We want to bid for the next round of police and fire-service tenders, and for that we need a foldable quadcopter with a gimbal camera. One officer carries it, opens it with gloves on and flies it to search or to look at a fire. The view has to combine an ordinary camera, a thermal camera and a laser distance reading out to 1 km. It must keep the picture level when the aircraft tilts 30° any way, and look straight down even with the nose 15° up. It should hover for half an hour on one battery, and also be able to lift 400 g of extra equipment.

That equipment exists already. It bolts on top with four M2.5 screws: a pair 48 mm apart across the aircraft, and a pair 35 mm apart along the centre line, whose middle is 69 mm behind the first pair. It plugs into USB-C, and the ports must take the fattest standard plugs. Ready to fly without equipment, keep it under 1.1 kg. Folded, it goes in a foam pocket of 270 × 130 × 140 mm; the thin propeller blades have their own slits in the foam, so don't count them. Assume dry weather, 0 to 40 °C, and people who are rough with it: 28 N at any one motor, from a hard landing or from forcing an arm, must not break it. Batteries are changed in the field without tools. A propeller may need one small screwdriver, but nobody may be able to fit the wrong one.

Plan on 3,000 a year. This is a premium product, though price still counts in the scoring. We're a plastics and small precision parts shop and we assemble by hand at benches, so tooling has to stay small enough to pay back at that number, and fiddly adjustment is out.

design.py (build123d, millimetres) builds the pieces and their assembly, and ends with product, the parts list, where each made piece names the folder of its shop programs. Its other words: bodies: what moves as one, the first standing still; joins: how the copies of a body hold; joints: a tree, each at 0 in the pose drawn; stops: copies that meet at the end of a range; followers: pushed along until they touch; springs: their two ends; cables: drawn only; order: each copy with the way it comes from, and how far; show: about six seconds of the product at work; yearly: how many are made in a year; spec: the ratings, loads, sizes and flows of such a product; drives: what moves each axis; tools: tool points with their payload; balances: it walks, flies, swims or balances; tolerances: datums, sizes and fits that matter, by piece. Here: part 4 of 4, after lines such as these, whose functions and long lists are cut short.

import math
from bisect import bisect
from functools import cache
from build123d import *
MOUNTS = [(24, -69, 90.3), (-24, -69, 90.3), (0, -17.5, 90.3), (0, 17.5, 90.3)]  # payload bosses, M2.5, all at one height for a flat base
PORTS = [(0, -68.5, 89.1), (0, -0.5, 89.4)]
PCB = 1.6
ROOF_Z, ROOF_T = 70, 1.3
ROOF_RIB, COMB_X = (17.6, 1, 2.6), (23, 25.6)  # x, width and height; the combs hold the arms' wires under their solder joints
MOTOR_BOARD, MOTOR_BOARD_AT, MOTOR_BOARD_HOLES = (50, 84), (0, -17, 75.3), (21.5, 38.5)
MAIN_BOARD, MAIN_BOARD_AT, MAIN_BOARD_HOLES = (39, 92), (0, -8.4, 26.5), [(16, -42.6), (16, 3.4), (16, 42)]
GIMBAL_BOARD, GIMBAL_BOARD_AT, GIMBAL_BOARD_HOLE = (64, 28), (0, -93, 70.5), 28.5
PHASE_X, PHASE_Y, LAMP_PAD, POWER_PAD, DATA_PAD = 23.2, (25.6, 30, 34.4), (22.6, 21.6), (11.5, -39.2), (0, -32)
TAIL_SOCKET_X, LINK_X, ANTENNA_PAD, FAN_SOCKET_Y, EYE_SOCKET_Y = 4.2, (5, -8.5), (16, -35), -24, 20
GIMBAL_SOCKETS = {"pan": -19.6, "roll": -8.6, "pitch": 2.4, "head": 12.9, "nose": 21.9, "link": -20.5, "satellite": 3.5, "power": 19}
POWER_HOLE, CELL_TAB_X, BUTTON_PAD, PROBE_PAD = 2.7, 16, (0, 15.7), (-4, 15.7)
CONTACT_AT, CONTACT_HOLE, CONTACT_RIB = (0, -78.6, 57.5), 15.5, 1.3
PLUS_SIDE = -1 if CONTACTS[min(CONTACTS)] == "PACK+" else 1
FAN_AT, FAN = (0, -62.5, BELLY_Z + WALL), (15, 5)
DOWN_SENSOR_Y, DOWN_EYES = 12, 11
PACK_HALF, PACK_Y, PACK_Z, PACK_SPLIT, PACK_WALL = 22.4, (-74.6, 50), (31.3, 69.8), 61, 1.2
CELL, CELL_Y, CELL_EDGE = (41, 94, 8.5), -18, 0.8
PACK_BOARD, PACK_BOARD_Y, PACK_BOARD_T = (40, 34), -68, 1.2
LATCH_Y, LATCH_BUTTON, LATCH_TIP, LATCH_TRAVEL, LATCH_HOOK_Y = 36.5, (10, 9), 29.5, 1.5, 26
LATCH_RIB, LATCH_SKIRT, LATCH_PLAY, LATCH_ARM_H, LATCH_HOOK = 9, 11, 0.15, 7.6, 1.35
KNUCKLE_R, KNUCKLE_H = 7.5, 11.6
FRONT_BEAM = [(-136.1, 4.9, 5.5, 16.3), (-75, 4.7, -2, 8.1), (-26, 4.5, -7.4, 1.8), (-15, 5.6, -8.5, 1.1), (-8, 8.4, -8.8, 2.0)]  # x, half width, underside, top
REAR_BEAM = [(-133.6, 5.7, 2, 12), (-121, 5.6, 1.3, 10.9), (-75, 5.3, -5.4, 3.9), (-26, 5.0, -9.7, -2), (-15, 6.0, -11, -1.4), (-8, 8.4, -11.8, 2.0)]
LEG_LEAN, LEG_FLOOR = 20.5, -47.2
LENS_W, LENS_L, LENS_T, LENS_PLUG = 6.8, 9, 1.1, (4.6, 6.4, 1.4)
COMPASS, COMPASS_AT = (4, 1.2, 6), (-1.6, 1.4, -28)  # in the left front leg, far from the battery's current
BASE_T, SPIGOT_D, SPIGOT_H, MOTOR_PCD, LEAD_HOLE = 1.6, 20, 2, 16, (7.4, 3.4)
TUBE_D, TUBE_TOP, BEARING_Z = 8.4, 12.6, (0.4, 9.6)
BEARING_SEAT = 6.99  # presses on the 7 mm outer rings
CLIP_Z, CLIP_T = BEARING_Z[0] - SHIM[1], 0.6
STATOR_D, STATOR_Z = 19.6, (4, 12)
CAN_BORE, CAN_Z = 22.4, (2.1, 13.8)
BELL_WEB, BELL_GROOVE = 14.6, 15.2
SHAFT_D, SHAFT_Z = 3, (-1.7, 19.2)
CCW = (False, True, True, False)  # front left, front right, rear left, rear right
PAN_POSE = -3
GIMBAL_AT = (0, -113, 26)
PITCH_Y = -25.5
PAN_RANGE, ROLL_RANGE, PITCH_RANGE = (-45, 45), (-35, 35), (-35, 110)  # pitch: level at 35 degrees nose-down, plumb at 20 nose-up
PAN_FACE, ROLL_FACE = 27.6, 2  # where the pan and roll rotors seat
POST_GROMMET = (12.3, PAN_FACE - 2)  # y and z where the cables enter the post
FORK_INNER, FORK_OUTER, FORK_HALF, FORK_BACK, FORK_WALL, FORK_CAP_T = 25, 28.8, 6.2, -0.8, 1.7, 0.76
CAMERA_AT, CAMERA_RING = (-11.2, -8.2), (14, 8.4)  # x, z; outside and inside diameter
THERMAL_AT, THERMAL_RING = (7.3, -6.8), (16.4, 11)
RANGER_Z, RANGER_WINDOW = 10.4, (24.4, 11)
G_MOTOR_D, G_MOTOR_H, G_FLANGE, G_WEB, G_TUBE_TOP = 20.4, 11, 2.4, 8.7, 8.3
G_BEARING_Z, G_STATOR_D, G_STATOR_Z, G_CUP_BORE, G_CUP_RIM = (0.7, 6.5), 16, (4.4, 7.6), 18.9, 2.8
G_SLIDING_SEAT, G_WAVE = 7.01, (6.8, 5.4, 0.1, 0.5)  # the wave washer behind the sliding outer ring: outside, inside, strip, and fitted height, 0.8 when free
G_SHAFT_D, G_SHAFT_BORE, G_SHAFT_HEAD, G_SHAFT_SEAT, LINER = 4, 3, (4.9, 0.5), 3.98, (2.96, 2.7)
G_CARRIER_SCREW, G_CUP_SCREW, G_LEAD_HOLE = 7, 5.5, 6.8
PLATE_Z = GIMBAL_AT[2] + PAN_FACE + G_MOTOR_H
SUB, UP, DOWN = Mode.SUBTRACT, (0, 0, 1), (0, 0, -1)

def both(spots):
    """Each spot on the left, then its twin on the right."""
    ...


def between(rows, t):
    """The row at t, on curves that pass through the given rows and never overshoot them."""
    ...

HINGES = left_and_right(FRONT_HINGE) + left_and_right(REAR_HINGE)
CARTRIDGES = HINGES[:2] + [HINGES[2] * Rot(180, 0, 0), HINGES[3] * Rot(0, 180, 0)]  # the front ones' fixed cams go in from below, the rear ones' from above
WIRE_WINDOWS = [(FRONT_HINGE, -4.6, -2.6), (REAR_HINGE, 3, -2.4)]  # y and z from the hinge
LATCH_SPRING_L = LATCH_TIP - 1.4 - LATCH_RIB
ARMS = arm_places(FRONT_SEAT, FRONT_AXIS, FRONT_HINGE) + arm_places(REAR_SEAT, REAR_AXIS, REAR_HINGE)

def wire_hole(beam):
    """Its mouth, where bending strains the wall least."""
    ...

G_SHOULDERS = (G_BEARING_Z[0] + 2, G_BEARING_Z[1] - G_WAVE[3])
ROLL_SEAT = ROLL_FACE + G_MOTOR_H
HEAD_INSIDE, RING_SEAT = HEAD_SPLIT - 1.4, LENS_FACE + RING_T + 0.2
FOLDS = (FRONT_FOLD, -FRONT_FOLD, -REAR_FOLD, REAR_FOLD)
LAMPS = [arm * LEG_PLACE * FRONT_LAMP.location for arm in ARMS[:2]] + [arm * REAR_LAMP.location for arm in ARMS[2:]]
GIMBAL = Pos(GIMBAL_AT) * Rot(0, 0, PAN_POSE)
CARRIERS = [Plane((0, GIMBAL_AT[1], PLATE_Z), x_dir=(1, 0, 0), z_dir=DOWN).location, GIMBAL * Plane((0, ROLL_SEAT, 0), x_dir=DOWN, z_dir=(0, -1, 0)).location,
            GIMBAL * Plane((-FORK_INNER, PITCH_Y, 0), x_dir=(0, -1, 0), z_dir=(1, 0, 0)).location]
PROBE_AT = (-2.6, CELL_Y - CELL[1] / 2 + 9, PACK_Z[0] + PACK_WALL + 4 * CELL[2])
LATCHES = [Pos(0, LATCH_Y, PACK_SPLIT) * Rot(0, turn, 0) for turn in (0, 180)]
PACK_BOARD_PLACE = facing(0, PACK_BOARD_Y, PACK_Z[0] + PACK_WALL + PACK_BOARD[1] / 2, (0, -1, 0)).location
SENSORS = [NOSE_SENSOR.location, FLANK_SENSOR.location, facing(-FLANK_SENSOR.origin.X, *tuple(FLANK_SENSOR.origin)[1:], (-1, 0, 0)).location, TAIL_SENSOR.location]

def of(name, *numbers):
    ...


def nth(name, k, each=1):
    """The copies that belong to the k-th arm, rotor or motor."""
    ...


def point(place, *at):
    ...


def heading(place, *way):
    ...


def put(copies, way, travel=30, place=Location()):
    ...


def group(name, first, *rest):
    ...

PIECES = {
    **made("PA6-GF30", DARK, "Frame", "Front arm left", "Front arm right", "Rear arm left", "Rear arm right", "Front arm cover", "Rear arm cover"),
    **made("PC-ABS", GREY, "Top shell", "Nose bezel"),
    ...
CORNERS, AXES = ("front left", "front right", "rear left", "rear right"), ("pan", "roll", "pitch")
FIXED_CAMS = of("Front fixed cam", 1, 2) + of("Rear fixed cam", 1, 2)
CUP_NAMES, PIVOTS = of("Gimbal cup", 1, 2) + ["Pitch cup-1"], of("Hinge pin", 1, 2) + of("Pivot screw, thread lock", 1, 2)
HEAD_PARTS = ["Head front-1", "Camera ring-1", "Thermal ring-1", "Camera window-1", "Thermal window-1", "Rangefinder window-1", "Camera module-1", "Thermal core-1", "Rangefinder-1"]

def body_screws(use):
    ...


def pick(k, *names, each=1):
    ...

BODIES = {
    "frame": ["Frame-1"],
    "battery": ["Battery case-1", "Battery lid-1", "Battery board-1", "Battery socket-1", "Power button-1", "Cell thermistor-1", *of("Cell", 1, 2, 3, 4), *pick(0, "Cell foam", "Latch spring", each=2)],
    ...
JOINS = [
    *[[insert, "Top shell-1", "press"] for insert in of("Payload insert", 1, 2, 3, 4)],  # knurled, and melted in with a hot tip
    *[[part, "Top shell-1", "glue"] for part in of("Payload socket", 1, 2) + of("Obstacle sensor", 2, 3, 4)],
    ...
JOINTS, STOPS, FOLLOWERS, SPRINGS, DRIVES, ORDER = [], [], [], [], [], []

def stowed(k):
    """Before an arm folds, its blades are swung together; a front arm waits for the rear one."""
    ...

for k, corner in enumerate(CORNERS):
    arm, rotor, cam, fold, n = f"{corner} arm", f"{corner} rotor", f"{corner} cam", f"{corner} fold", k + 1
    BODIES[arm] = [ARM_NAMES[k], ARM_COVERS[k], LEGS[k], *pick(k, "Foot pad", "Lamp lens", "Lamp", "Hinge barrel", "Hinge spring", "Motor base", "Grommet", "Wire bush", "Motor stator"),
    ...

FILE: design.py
for k, (axis, holder, link, span) in enumerate(zip(AXES, ("frame", "pan arm", "fork"), ("pan arm", "fork", "head"), (PAN_RANGE, ROLL_RANGE, PITCH_RANGE))):
    n, place = k + 1, CARRIERS[k]
    # pitch and roll find their zero by gravity, from the head's gyro; only pan is run to its stop, which it can do on the ground
    JOINTS.append({"name": axis, "type": "hinge", "on": holder, "moves": link, "at": point(place), "axis": heading(place, 0, 0, -1 if k == 0 else 1), "range": [end - PAN_POSE * (k == 0) for end in span]})
    DRIVES.append({"joint": axis, "by": pick(k, "Gimbal stator", "Gimbal magnet ring"), "rated": 0.007, "peak": 0.02, "speed": 100})
    JOINS += [[f"Gimbal stator-{n}", f"Gimbal carrier-{n}", "glue"], [f"Angle sensor-{n}", f"Gimbal carrier-{n}", "glue"], [f"Stop pin-{n}", f"Gimbal carrier-{n}", "glue"], [f"Lead sleeve-{n}", f"Gimbal carrier-{n}", "press"],
              [f"Gimbal shaft-{n}", CUP_NAMES[k], "press"], [f"Gimbal magnet ring-{n}", CUP_NAMES[k], "glue"], [f"Gimbal bearing outer-{2 * k + 1}", f"Gimbal carrier-{n}", "press"]]
    JOINS += [[inner_ring, f"Gimbal shaft-{n}", "press"] for inner_ring in nth("Gimbal bearing inner", k, 2)]
    bearings = [of("Gimbal bearing outer", i) + of("Gimbal bearing inner", i) for i in (2 * k + 1, 2 * n)]
    ORDER += [group(f"{axis} rotor", CUP_NAMES[k], put(f"Gimbal magnet ring-{n}", DOWN, 10, place)),
              # the shaft goes through the first bearing while a sleeve in the open bore backs its inner ring; its head then takes the push of the second bearing and the cup
              group(f"{axis} motor", f"Gimbal carrier-{n}", *(put(f"{name}-{n}", UP, 10, place) for name in ("Stop pin", "Angle sensor", "Gimbal stator")), put(bearings[0], DOWN, 8, place),
                    put(f"Gimbal shaft-{n}", DOWN, 15, place), put(f"Wave washer-{n}", UP, 10, place), put(bearings[1], UP, 8, place), put(f"Gimbal shim-{n}", UP, 6, place), put(f"@{axis} rotor", UP, 15, place),
                    *[put(f"Shaft liner-{n}", UP, 12, place), put(f"Lead sleeve-{n}", DOWN, 6, place)] * (k < 2))]

PACK_PULL = 130
JOINTS += [{"name": "battery", "type": "slide", "on": "frame", "moves": "battery", "at": [0, PACK_Y[1], PACK_SPLIT], "axis": [0, 1, 0], "range": [0, PACK_PULL], "comes_out": True,
            "after": {"left latch": LATCH_TRAVEL, "right latch": LATCH_TRAVEL}}]
for n, (side, place) in enumerate(zip(("left latch", "right latch"), LATCHES), 1):
    JOINTS.append({"name": side, "type": "slide", "on": "battery", "moves": side, "at": point(place, LATCH_TIP, 0, 0), "axis": heading(place, -1, 0, 0), "range": [0, LATCH_TRAVEL]})
    SPRINGS.append({"copy": f"Latch spring-{n}", "from": ["battery", point(place, LATCH_RIB, 0, 0)], "to": [side, point(place, LATCH_RIB + LATCH_SPRING_L, 0, 0)]})

for n, at in enumerate(PORTS, 1):
    BODIES[f"port cap {n}"] = [f"Port cap-{n}"]
    JOINTS.append({"name": f"port cap {n}", "type": "slide", "on": "frame", "moves": f"port cap {n}", "at": list(at), "axis": list(UP), "range": [0, 10], "comes_out": True,
                   "holds_by": [f"Port cap-{n}", "Top shell-1"]})  # the plug's bead is squeezed in the port

AHEAD, ASTERN, LEFT, RIGHT = (0, -1, 0), (0, 1, 0), (1, 0, 0), (-1, 0, 0)
BOARD_SCREWS, SHELL_SCREWS = body_screws("Board screw"), body_screws("Shell screw")
ORDER += [
    group("face", "Head front-1", *(put(part, AHEAD, 10, GIMBAL) for part in ("Camera window-1", "Thermal window-1", "Rangefinder window-1", "Camera ring-1", "Thermal ring-1")),
          *(put(part, ASTERN, 15, GIMBAL) for part in HEAD_PARTS[-3:])),
    # The gimbal is built from the head up, and its leads are laid as each link goes on: the cores pass the shafts one by one with their crimped contacts,
    # a cord laid in with the pan motor draws them under it, and the plugs' housings, the caps and the cover go on last.
    group("head", "Head housing-1", put(["Idler bearing outer-1", "Idler bearing inner-1"], LEFT, 8, GIMBAL), put("@pitch motor", RIGHT, 15, GIMBAL), put(of("Pitch screw, thread lock", 1, 2), LEFT, 45, GIMBAL)),
    group("cradle", "Fork-1", put("@head", AHEAD, 45, GIMBAL), put(nth("Carrier screw, thread lock", 2, 2) + ["Lead sleeve-3"], RIGHT, 8, GIMBAL),
          put("Idler pin-1", LEFT, 10, GIMBAL), put("Idler liner-1", LEFT, 10, GIMBAL), put(of("Idler screw, thread lock", 1, 2), LEFT, 6, GIMBAL),
          put("@roll motor", ASTERN, 10, GIMBAL), put(of("Fork screw, thread lock", 1, 2), AHEAD, 45, GIMBAL), put("Head gyro module-1", AHEAD, 35, GIMBAL),
          put("@face", AHEAD, 30, GIMBAL), put(of("Head screw, thread lock", 1, 2), UP, 8), put("Head screw, thread lock-3", DOWN, 8)),
    group("gimbal", "Pan arm-1", put("Grommet-5", ASTERN, 8, GIMBAL), put("@pan motor", UP, 10), put(of("Pan screw, thread lock", 1, 2), DOWN, 8), put("@cradle", AHEAD, 20, GIMBAL),
          put(nth("Carrier screw, thread lock", 1, 2), ASTERN, 8, GIMBAL), put("Post cover-1", ASTERN, 5, GIMBAL), put("Fork cap-1", LEFT, 5, GIMBAL), put("Fork cap-2", RIGHT, 5, GIMBAL)),
    group("mount", "Damper plate-1", put(of("Damper", 1, 2, 3, 4), DOWN, 12)),
    group("nose", "Nose bezel-1", put("Obstacle sensor-1", UP, 8, SENSORS[0])),
    group("lid", "Top shell-1", put(of("Payload insert", 1, 2, 3, 4), UP, 8), put(of("Payload socket", 1, 2), DOWN, 25), put("Satellite module-1", DOWN, 20), put(BOARD_SCREWS[8:], DOWN, 20),
          *(put(f"Obstacle sensor-{k + 1}", UP, 8, SENSORS[k]) for k in (1, 2, 3)), put(of("Port cap", 1, 2), UP, 6)),
    group("computer", "Main board-1", put("Video processor-1", DOWN, 5), put("Thermal pad-1", DOWN, 5)),
    group("belly", "Belly cover-1", put(["Fan-1", "Downward sensor-1"], UP, 15)),
    group("pack electronics", "Battery board-1", put("Battery socket-1", AHEAD, 5)),
    *(group(f"button {n}", f"Battery latch-{n}", put(f"Latch spring-{n}", RIGHT, 20, LATCHES[n - 1])) for n in (1, 2)),
    group("pack", "Battery case-1", *(put(cell, UP, 40) for cell in of("Cell", 1, 2, 3, 4)), put(of("Cell foam", 1, 2) + ["Cell thermistor-1"], UP, 10), put("@pack electronics", UP, 40), put("Power button-1", UP, 15), put("@button 1", UP, 15), put("@button 2", UP, 15), put("Battery lid-1", UP, 15))]
BUILD = []
for k, corner in enumerate(CORNERS):
    BUILD += [put(f"@{corner} limb", (-1 if k % 2 else 1, 0, 0), 25), put(f"@{corner} pivot" if k < 2 else FIXED_CAMS[k], DOWN, 22, CARTRIDGES[k]),
              *[put(PIVOTS[k], UP, 22, CARTRIDGES[k])] * (k > 1), put(nth("Hinge screw", k, 2), DOWN, 8, CARTRIDGES[k]),
              put(f"{'Hinge' if k < 2 else 'Ear'} cover {corner.split()[1]}-1", DOWN, 8, CARTRIDGES[k]), put(f"Hinge screw-{9 + k}" if k < 2 else f"Ear screw-{k - 1}", DOWN, 12, HINGES[k])]
BUILD += [
    put("@mount", UP, 20), put("@nose", AHEAD, 30), put(body_screws("Bezel screw"), UP, 15), put("@gimbal", DOWN, 30), put(nth("Carrier screw, thread lock", 0, 2), UP, 15),
    put("Contact block-1", UP, 30), put(body_screws("Contact screw"), UP, 25), put("Gimbal board-1", UP, 20), put("Bay roof-1", UP, 20), put(body_screws("Roof screw"), UP, 10),
    put("Motor board-1", UP, 15), put(BOARD_SCREWS[:6], UP, 10),
    put("@computer", DOWN, 20), put("Heat sink-1", DOWN, 20), put(of("Sink screw", 1, 2, 3, 4) + BOARD_SCREWS[6:8], DOWN, 20),
    put("@lid", UP, 30), put(SHELL_SCREWS, DOWN, 60), put("@belly", DOWN, 25), put(body_screws("Belly screw"), DOWN, 12)]
for k, corner in enumerate(CORNERS):
    BUILD += [put(f"@{corner} propeller", UP, 10, ARMS[k]), put(f"Hub screw, thread lock-{k + 1}", UP, 10, ARMS[k]), put(f"Hub cap-{k + 1}", UP, 6, ARMS[k])]
ORDER += [group("aircraft", "Frame-1", *BUILD), {"put": ["@pack"]},
          {**put("@aircraft", AHEAD, PACK_PULL), "aside": {"Battery latch-1": [-LATCH_TRAVEL, 0, 0], "Battery latch-2": [LATCH_TRAVEL, 0, 0]}}]


def run(body, place, *points, side=1):
    """Points of a cable that a body carries; side -1 mirrors them across the place's y = 0."""
    return [(body, Vector(point(place, x, side * y, z))) for x, y, z in points]


def fixed(*points, side=1):
    return [("frame", Vector(side * x, y, z)) for x, y, z in points]


def cable(d, cores, colour, *runs):
    stations = [station for part in runs for station in part]
    through = []
    for (_, before), (body, at), (_, after) in zip(stations[:1] + stations, stations, stations[1:] + stations[-1:]):
        way = sum((leg.normalized() for leg in (at - before, after - at) if leg.length), Vector()).normalized()
        through.append([body, [round(v, 2) for v in at], [round(v, 3) for v in way]])
    return {"d": d, "cores": cores, "finish": f"{colour} rubber", "through": through}


def along_arm(k, y, lift, drop, clock):
    """From the motor's pod along the channel, out of the wall's hole at that angle, round the knuckle and in at the window."""
    beam, side = FRONT_BEAM if k < 2 else REAR_BEAM, (-1) ** k
    channel_points = [(x, y, between(beam, x)[2] + lift) for x in (-14, -26, -60, -95, beam[0][0] + 21)]
    x, wall, z = Vector(wire_hole(beam)) + Vector(0.95, 0, 0).rotate(Axis.Y, -clock)
    way_out = [(x + 2.6, y / 2 - 0.6, z), (x, wall - 3.2, z), (x, wall + 0.2, z)]
    hinge, window_y, _ = WIRE_WINDOWS[k // 2]
    turns, wrap = ((45, 80, 115, 150, 180), KNUCKLE_R + 0.85) if k < 2 else ((100, 125, 148), KNUCKLE_R + 1.1)
    round_knuckle = [tuple((hinge * Rot(0, 0, turn) * Pos(wrap, 0, -drop)).position) for turn in turns]
    window = tuple((hinge * Pos(-10.2 if k < 2 else -10.7, window_y, -drop)).position)
    return run(f"{CORNERS[k]} arm", ARMS[k], *channel_points, *way_out, side=side) + fixed(*round_knuckle, window, side=side)


def up_to_board(k, n, x, y):
    """Through a free bow to the roof's comb and a pad of the motor board; n counts the wires from the lowest.
    A front bow lies ahead of the battery and takes in 16 mm as the arm folds; a rear one lies beside it and pays out 20 of its 23 mm or more."""
    if k < 2:
        bow = [(22.6, -79.6, 45.6 + 1.2 * n), (20.4, -84.6 + 1.2 * n, 52 + n), (20.6, -85.8 + 1.2 * n, 60), (23.4, -81, 67.6 - 1.2 * n), (25.4, -72, 68.4 - 1.2 * n), (25.2, y - 4, 68 - 1.2 * n)]
    else:
        bow = [(23.4, 27, 32 + 1.2 * n), (23.4, 7, 32.2 + 1.2 * n), (23.5, -3.8 + 1.2 * n, 41), (23.7, -3.4 + 1.3 * n, 53), (23.8, y - 2.5, 64.5 - 0.8 * n)]
    return fixed(*bow, (COMB_X[0] + 0.7, y, ROOF_Z + ROOF_T / 2), (x, y, MOTOR_BOARD_AT[2]), side=(-1) ** k)


# Rails: the pack gives 15.4 V (17.6 V full), 10 A in hover, 17 A with the full payload and 60 A at peak, through a 60 A fuse and its protection switches.
#   These lie in the plus, so the aircraft and the pack's gauge always share their ground; the power button works them, and they cut all drives.
#   Behind them, the pack's own 3.3 V, 5 mA feeds its current monitor and pulls up its bus.
#   Two 14 AWG wires take it from the contact block to the motor board; its four bridges drive the rotors, 14 A each, through three 22 AWG PTFE wires an arm, which are soldered to it.
#   The motor board's 5 V, 2 A feeds the lamps, the compass, the flank and tail sensors and the payload sockets. The 12-way link takes 15.4 V, 1 A down to the main board, and brings back the throttle signals.
#   The main board's 5 V, 2 A and 3.3 V, 2 A feed the flight controller, video link, memory card, fan and downward sensor; a coaxial lead runs to the antenna in each front leg.
#   Two 24 AWG wires take 15.4 V, 3 A from the contact block to the gimbal board; the 5-way link, which fits no other socket, carries only commands and video.
#   Its three bridges drive pan, roll and pitch, 0.8 A each, through a lead of seven 32 AWG cores, 0.4 thick, that also reads the angle sensor.
#   The gimbal board's 3.3 V, 2 A feeds the nose sensor, the satellite module and, through the hollow shafts, the head, whose gyro it reads directly. No axis has a brake.
CABLES = []
BOARD_Y, BOARD_TOP, SOCKET_MOUTH = MOTOR_BOARD_AT[1], MOTOR_BOARD_AT[2] + PCB, 1.5
MAIN_FRONT, MAIN_MOUTH = MAIN_BOARD_AT[1] - MAIN_BOARD[1] / 2, MAIN_BOARD_AT[2] - PCB - SOCKET_MOUTH
for k, corner in enumerate(CORNERS):
    arm, side, end = f"{corner} arm", (-1) ** k, -1 if k < 2 else 1
    for n, (colour, y) in enumerate(zip(("black", "grey", "white"), (-1.15, 0, 1.15))):
        x = -LEAD_HOLE[0] + (0.65 if y == 0 else -0.33)
        CABLES.append(cable(1.1, 1, colour, run(arm, ARMS[k], (x, 0.5 * y, STATOR_Z[0] - 1.4), (x, 0.5 * y, -2.2), side=side), along_arm(k, y, 3.4, 4 - 1.15 * n, (-54, 162, 18)[n]),
                            up_to_board(k, n + 1, PHASE_X, BOARD_Y + end * PHASE_Y[n])))
    lamp, under = tuple((ARMS[k].inverse() * LAMPS[k] * Pos(0, 0, -LENS_PLUG[2] - 1)).position), -6.8 if k < 2 else -8.6
    start = [lamp, (3, 0.6, lamp[2] + 2 * (k < 2))]
    if k == 0:  # this lead has two more cores, and reaches the lamp by way of the compass
        x, y, z = Vector(COMPASS_AT) + Vector(0, 0, COMPASS[2])
        CABLES.append(cable(0.8, 2, "red", run(arm, ARMS[k], (x + 1.4, y, z), (1.6, y, -17), (4.4, 0.6, lamp[2] - 0.4), lamp)))
        start = [(x, y, z), (-1.2, y, -15), (-3.6, 0.8, -8.8)]
    CABLES.append(cable(*((0.8, 2) if k else (1, 4)), "red", run(arm, ARMS[k], *start, (-7.6, 0.6, under), side=side), along_arm(k, 0.6, 1.9, 5, -126), up_to_board(k, 0, LAMP_PAD[0], BOARD_Y + end * LAMP_PAD[1])))
    if k < 2:
        down = fixed((22.6, -79, 48.4), (19.6, -81.4, 43), (19.4, -77, 33.4), (19, -72, 28), (17.6, -62, 24), (18.8, -54, 22.6), (19.2, -48, 22.8), (ANTENNA_PAD[0], MAIN_BOARD_AT[1] + ANTENNA_PAD[1], MAIN_MOUTH), side=side)
        CABLES.append(cable(0.8, 2, "grey", run(arm, ARMS[k], (-1.6, 0, LEG_FLOOR + 22), (-0.4, -0.4, -15), (-3.4, -0.6, -8.6), (-8, -0.6, under), side=side), along_arm(k, -0.6, 1.9, 0.7, 90), down))
GIMBAL_FRONT, GIMBAL_REAR = (GIMBAL_BOARD_AT[1] + side * GIMBAL_BOARD[1] / 2 for side in (-1, 1))
GIMBAL_MOUTH, MOTOR_MOUTH, MOTOR_REAR = GIMBAL_BOARD_AT[2] + PCB + SOCKET_MOUTH, BOARD_TOP + SOCKET_MOUTH, BOARD_Y + MOTOR_BOARD[1] / 2
CONTACT_TOP = CONTACT_AT[2] + 8
for side, colour in ((PLUS_SIDE, "red"), (-PLUS_SIDE, "black")):
    CABLES.append(cable(2.4, 1, colour, fixed((6, -76.8, CONTACT_TOP), (6.4, -76.8, 73.6), (9, -70.6, 81.2), (10.6, -61.6, 82.4), (POWER_PAD[0], BOARD_Y + POWER_PAD[1], BOARD_TOP), side=side)))
    x, y = GIMBAL_SOCKETS["power"] + 0.75 * side, -80.4 + 0.7 * side
    CABLES.append(cable(1.1, 1, colour, fixed((side * 4, y, CONTACT_TOP), (side * 4 + 4, y, 66.6), (14, y, 66.8), (x, -76.6, 68), (x, -75.4, 71.4), (x, GIMBAL_REAR, GIMBAL_MOUTH))))
DOWN_FRONT = [(11.4, -79.4, 68.8), (11.4, -84.6, 65.6), (11, -85.6, 58), (11, -81.6, 43), (11, -76.6, 33), (11, -72.4, 27.6), (10.6, -62, MAIN_MOUTH)]
CABLES += [
    cable(0.9, 2, "yellow", fixed((0, -76.8, CONTACT_TOP), (-2.6, -75.6, 71.4), (-3, -68, 73), (-1, -54, 72.8), (DATA_PAD[0], BOARD_Y + DATA_PAD[1], MOTOR_BOARD_AT[2]))),
    cable(1.8, 12, "black", fixed((0, BOARD_Y - MOTOR_BOARD[1] / 2, MOTOR_MOUTH), (1, -64, 77), (5, -70.6, 74.6), (10.4, -74.6, 72.6), *DOWN_FRONT, (LINK_X[0], MAIN_FRONT, MAIN_MOUTH))),
    cable(1.2, 5, "black", fixed((GIMBAL_SOCKETS["link"], GIMBAL_REAR, GIMBAL_MOUTH), (-17.4, -75.2, 73), (-12.6, -75.4, 71)), fixed(*DOWN_FRONT, side=-1), fixed((LINK_X[1], MAIN_FRONT, MAIN_MOUTH))),
    cable(1, 4, "black", fixed((0, -133, 74), (6, -127, 73.6), (19, -114, 73.6), (GIMBAL_SOCKETS["nose"], GIMBAL_FRONT, GIMBAL_MOUTH))),
    # the leads of the belly cover and the top shell have loops, so that they are plugged in while these stand 45 mm off
    cable(0.8, 2, "red", fixed((-FAN[0] / 2, FAN_AT[1], 18), (-12.6, -61.6, 17), (-14.4, -55, 15.4), (-14.6, -16, 15.4), (-17.6, -11, 15.6), (-20.6, -16, 16.6), (-22.8, -27, 20.6), (-22.6, -31.6, 23),
                               (-MAIN_BOARD[0] / 2, MAIN_BOARD_AT[1] + FAN_SOCKET_Y, MAIN_MOUTH))),
    cable(1, 4, "black", fixed((7, DOWN_SENSOR_Y - 8, 16), (10.6, DOWN_SENSOR_Y - 5, 16), (11, 25, 17), (14, 29, 18), (16.8, 25, 18), (16.6, 5, 17.6), (19.6, 1.4, 18), (22.6, 6, 20.6), (22.4, 10.8, 23),
                               (MAIN_BOARD[0] / 2, MAIN_BOARD_AT[1] + EYE_SOCKET_Y, MAIN_MOUTH))),
    cable(1.2, 6, "black", fixed((0, -94, 77.9), (-3, -90.4, 78.6), (-12, -91.4, 79.4), (-25, -93, 79), (-29.4, -87.6, 78.6), (-24, -82.4, 79.4), (-8, -81.6, 80.4), (0.6, -78.4, 80), (3, -75.6, 77), (GIMBAL_SOCKETS["satellite"], GIMBAL_REAR, GIMBAL_MOUTH))),
    cable(1, 4, "black", fixed((TAIL_SOCKET_X, MOTOR_REAR, MOTOR_MOUTH), (TAIL_SOCKET_X, 29.4, 81), (5.6, 25.6, 84.4), (9, 12, 84.6), (10.6, -2, 84.6), (14, -6, 84.4), (17, -1, 84.2), (16, 20, 83.4), (14, 33, 81), (8, 37, 79), (TAIL_SOCKET_X, 41.3, 77.5))),
    cable(1, 4, "black", fixed((-TAIL_SOCKET_X, MOTOR_REAR, MOTOR_MOUTH), (-TAIL_SOCKET_X, 29.4, 81), (-6.4, 25.6, 84.4), (-16, 10, 84.2), (-17, -22, 84.4), (-13.6, -27, 84.4), (-10.4, -22, 84), (-10, -5, 82.6), (-4.9, PORTS[1][1], 81))),
    *(cable(1, 4, "black", fixed((7, 41.3, 77.5), (13, 37.4, 77.4), (21, 34, 77), (27.2, 31, 76.8), side=side)) for side in (1, -1)),
    cable(1, 4, "black", fixed((-2, PORTS[1][1] - 2.1, 81), (-3.6, -8, 83), (-5.2, -17, 84.8), (-5, -45, 84.8), (-3, -60, 83), (-2, PORTS[0][1] + 2.1, 81))),
    cable(1.2, 7, "black", fixed((GIMBAL_SOCKETS["pan"], GIMBAL_FRONT, GIMBAL_MOUTH), (-16, -112, 73.4), (-9.4, -113, 72.4), (-G_LEAD_HOLE, GIMBAL_AT[1], 68), (-G_LEAD_HOLE, GIMBAL_AT[1], PLATE_Z - G_STATOR_Z[0] + 0.8)))]


def down_the_post(name, n):
    """From its socket through the pan shaft, under the pan motor and down the hollow post. The three leads lie close in the bores and side by side between; n is -1, 0 or 1."""
    socket, x, y, wide = GIMBAL_SOCKETS[name], 0.62 * n, -0.36 if n else 0.72, 1.25 * n
    top = fixed((socket, GIMBAL_FRONT, GIMBAL_MOUTH), (0.8 * socket, -110.4, 73.4), (0.2 * socket, GIMBAL_AT[1] + y, 72), (x, GIMBAL_AT[1] + y, 67), (x, GIMBAL_AT[1] + y, 62))
    under, (hole_y, hole_z) = PAN_FACE - 0.9, POST_GROMMET
    return top + run("pan arm", GIMBAL, (x, y, PAN_FACE + 2), (wide, 2.8, under), (wide, 7, under), (x, hole_y - 1.8, hole_z + y), (x, hole_y + 1.4, hole_z + y), (wide, 15.4, hole_z - 3.4), (wide, 15.5, 13))

def through_the_fork(side):
    """Through the roll shaft and along the fork's groove, where it is bedded in silicone adhesive, into its hollow side."""
    x = 0.62 * side
    return run("pan arm", GIMBAL, (2 * x, 15.5, 3.4), (x, 12.4, 0)) + run("fork", GIMBAL, (x, 4, 0), *((side * u, v, 0) for u, v in ((3, 1.3), (7, 1.25), (21, 1.25), (24.6, 0), (27.5, -3.2), (27.8, -9))))


CABLES += [
    cable(1.2, 7, "black", down_the_post("roll", 0), run("pan arm", GIMBAL, (0, 15.7, 9), (0, 14.4, G_LEAD_HOLE), (0, ROLL_SEAT - G_STATOR_Z[0] + 0.8, G_LEAD_HOLE))),
    cable(1.2, 7, "black", down_the_post("pitch", -1), through_the_fork(-1),
          run("fork", GIMBAL, (-28, -16.4, 0), (-26.4, PITCH_Y + G_LEAD_HOLE, 0), (G_STATOR_Z[0] - 0.8 - FORK_INNER, PITCH_Y + G_LEAD_HOLE, 0))),
    cable(1.2, 6, "grey", down_the_post("head", 1), through_the_fork(1), run("fork", GIMBAL, (28.1, -16, 0), (28.15, -23, 0), (26.6, PITCH_Y, 0), (21, PITCH_Y, 0)),
          run("head", GIMBAL, (18.2, -22, 0), (17.6, -15, 0), (11, -10.6, 0))),
    # flat leads are drawn as thick as they are, but round: the head's flexes, the cells' 6 mm tabs and the flexes of button and thermistor
    *(cable(0.3, 12, "orange", run("head", GIMBAL, (x, y, z), (0.8 * x, -13, 0.7 * z), (0.7 * x, -11.6, 0.6 * z))) for x, y, z in ((CAMERA_AT[0] + 3, HEAD_INSIDE + 2.4, CAMERA_AT[1]), (THERMAL_AT[0], HEAD_INSIDE + 24, THERMAL_AT[1]), (0, HEAD_INSIDE + 25, RANGER_Z))),
    *(cable(0.3, 1, "grey", run("battery", Location(), (x, CELL_Y - CELL[1] / 2, z), (x, PACK_BOARD_Y, z))) for x, z in both([(CELL_TAB_X, PACK_Z[0] + PACK_WALL + (i + 0.5) * CELL[2]) for i in range(4)])),
    cable(0.3, 2, "orange", run("battery", Location(), (0, PACK_Y[1] - 6, PACK_SPLIT), (0, 36, 66), (0, 30, 68.3), *((0, y, 68.35) for y in (27, 24, -20, -61, -64)), (0, -66.4, 66.6), (0, PACK_BOARD_Y, PACK_BOARD_PLACE.position.Z + BUTTON_PAD[1]))),
    cable(0.3, 2, "orange", run("battery", Location(), (PROBE_AT[0], PROBE_AT[1] - 5, PROBE_AT[2] + 0.3), (-3.4, -65.4, 66.8), (PROBE_PAD[0], PACK_BOARD_Y, PACK_BOARD_PLACE.position.Z + PROBE_PAD[1])))]


def flight(turns, seconds, **gimbal):
    """All four rotors run while the gimbal aims."""
    return {"move": {**{f"{corner} rotor": turns * (360 if ccw else -360) for corner, ccw in zip(CORNERS, CCW)}, **gimbal}, "seconds": seconds, "steady": True}


def packing(turns, sign):
    """By hand: the blades are swung together, then the rear arms fold, then the front ones; sign 0 opens them again."""
    blades = {name: sign * angle for k in (0, 1) for name, angle in stowed(k).items() if "fold" not in name}
    blades |= {f"{corner} rotor": blades[f"{corner} rotor"] + turns * (360 if ccw else -360) for corner, ccw in zip(CORNERS, CCW)}
    moves = [blades, *({f"{CORNERS[k]} fold": sign * FOLDS[k] for k in pair} for pair in ((2, 3), (0, 1)))]
    return [{"move": move, "seconds": 0.55} for move in moves[::1 if sign else -1]]


def held(*features):
    """Each is a round seat (z, diameter, band) or a shoulder (radius, z)."""
    return {"general": "ISO 2768-mK", "features": [{"at": [0, 0, f[0]], "d": f[1], "size": f[2]} if len(f) == 3 else {"at": [f[0], 0, f[1]], "place": 0.02} for f in features]}


STATOR_SEAT = TUBE_D - 0.04
TOLERANCES = {
    "Motor base": held(*((z + 1, BEARING_SEAT, "JS6") for z in BEARING_Z), (STATOR_Z[0] + 2, STATOR_SEAT, "js7"), (3.3, BEARING_Z[0] + 3), (3.3, BEARING_Z[1])),
    "Motor shaft": held((1.8, TUBE_TOP), (1.3, CLIP_Z - 0.7)),
    "Rotor can": held((CAN_Z[1] - 1, CAN_BORE, "H7")),
    **dict.fromkeys(("Motor bell CCW", "Motor bell CW"), held((BELL_WEB + 2, SHAFT_D, "H6"), (CAN_Z[1] - 0.6, CAN_BORE - 0.04, "js7"))),
    "Gimbal carrier": held((G_BEARING_Z[0] + 1, BEARING_SEAT, "JS6"), (G_BEARING_Z[1] + 1, G_SLIDING_SEAT, "H6"), (G_STATOR_Z[0] + 2, STATOR_SEAT, "js7"), *((3.3, z) for z in G_SHOULDERS)),
    **dict.fromkeys(("Gimbal cup", "Pitch cup"), held((G_WEB + 1, G_SHAFT_SEAT, "H6"), (G_STATOR_Z[0] + 2, G_CUP_BORE, "H7"), (3, G_WEB)))}
KNOCK = 28  # N at one motor: a hard landing on one leg, or a hand that forces an arm against its stop
product = {
    "name": "Folding quadcopter with a three-sensor gimbal",
    "yearly": 3000,
    "balances": True,
    "pieces": PIECES,
    "bodies": BODIES,
    "joins": JOINS,
    "joints": JOINTS,
    "stops": STOPS,
    "followers": FOLLOWERS,
    "springs": SPRINGS,
    "drives": DRIVES,
    "tools": [{"on": "Top shell-1", "at": list(MOUNTS[2]), "payload_kg": 0.4}],
    "cables": CABLES,
    "tolerances": TOLERANCES,
    "order": ORDER,
    "show": [flight(2, 1, pan=40, pitch=-30), flight(4, 1, pan=-35, roll=25, pitch=30), flight(6, 1, pan=0, roll=-25, pitch=90), flight(8, 1, roll=0, pitch=0), *packing(8, 1), *packing(8, 0)],
    "spec": {"grams": 930, "volts": 15.4, "watts": 150, "run_hours": 0.5,
             "loads": [*({"on": f"Motor base-{n}", "newtons": KNOCK, "way": list(UP)} for n in (1, 3)), *({"joint": f"{corner} fold", "newtons": KNOCK} for corner in CORNERS[::2])]}}
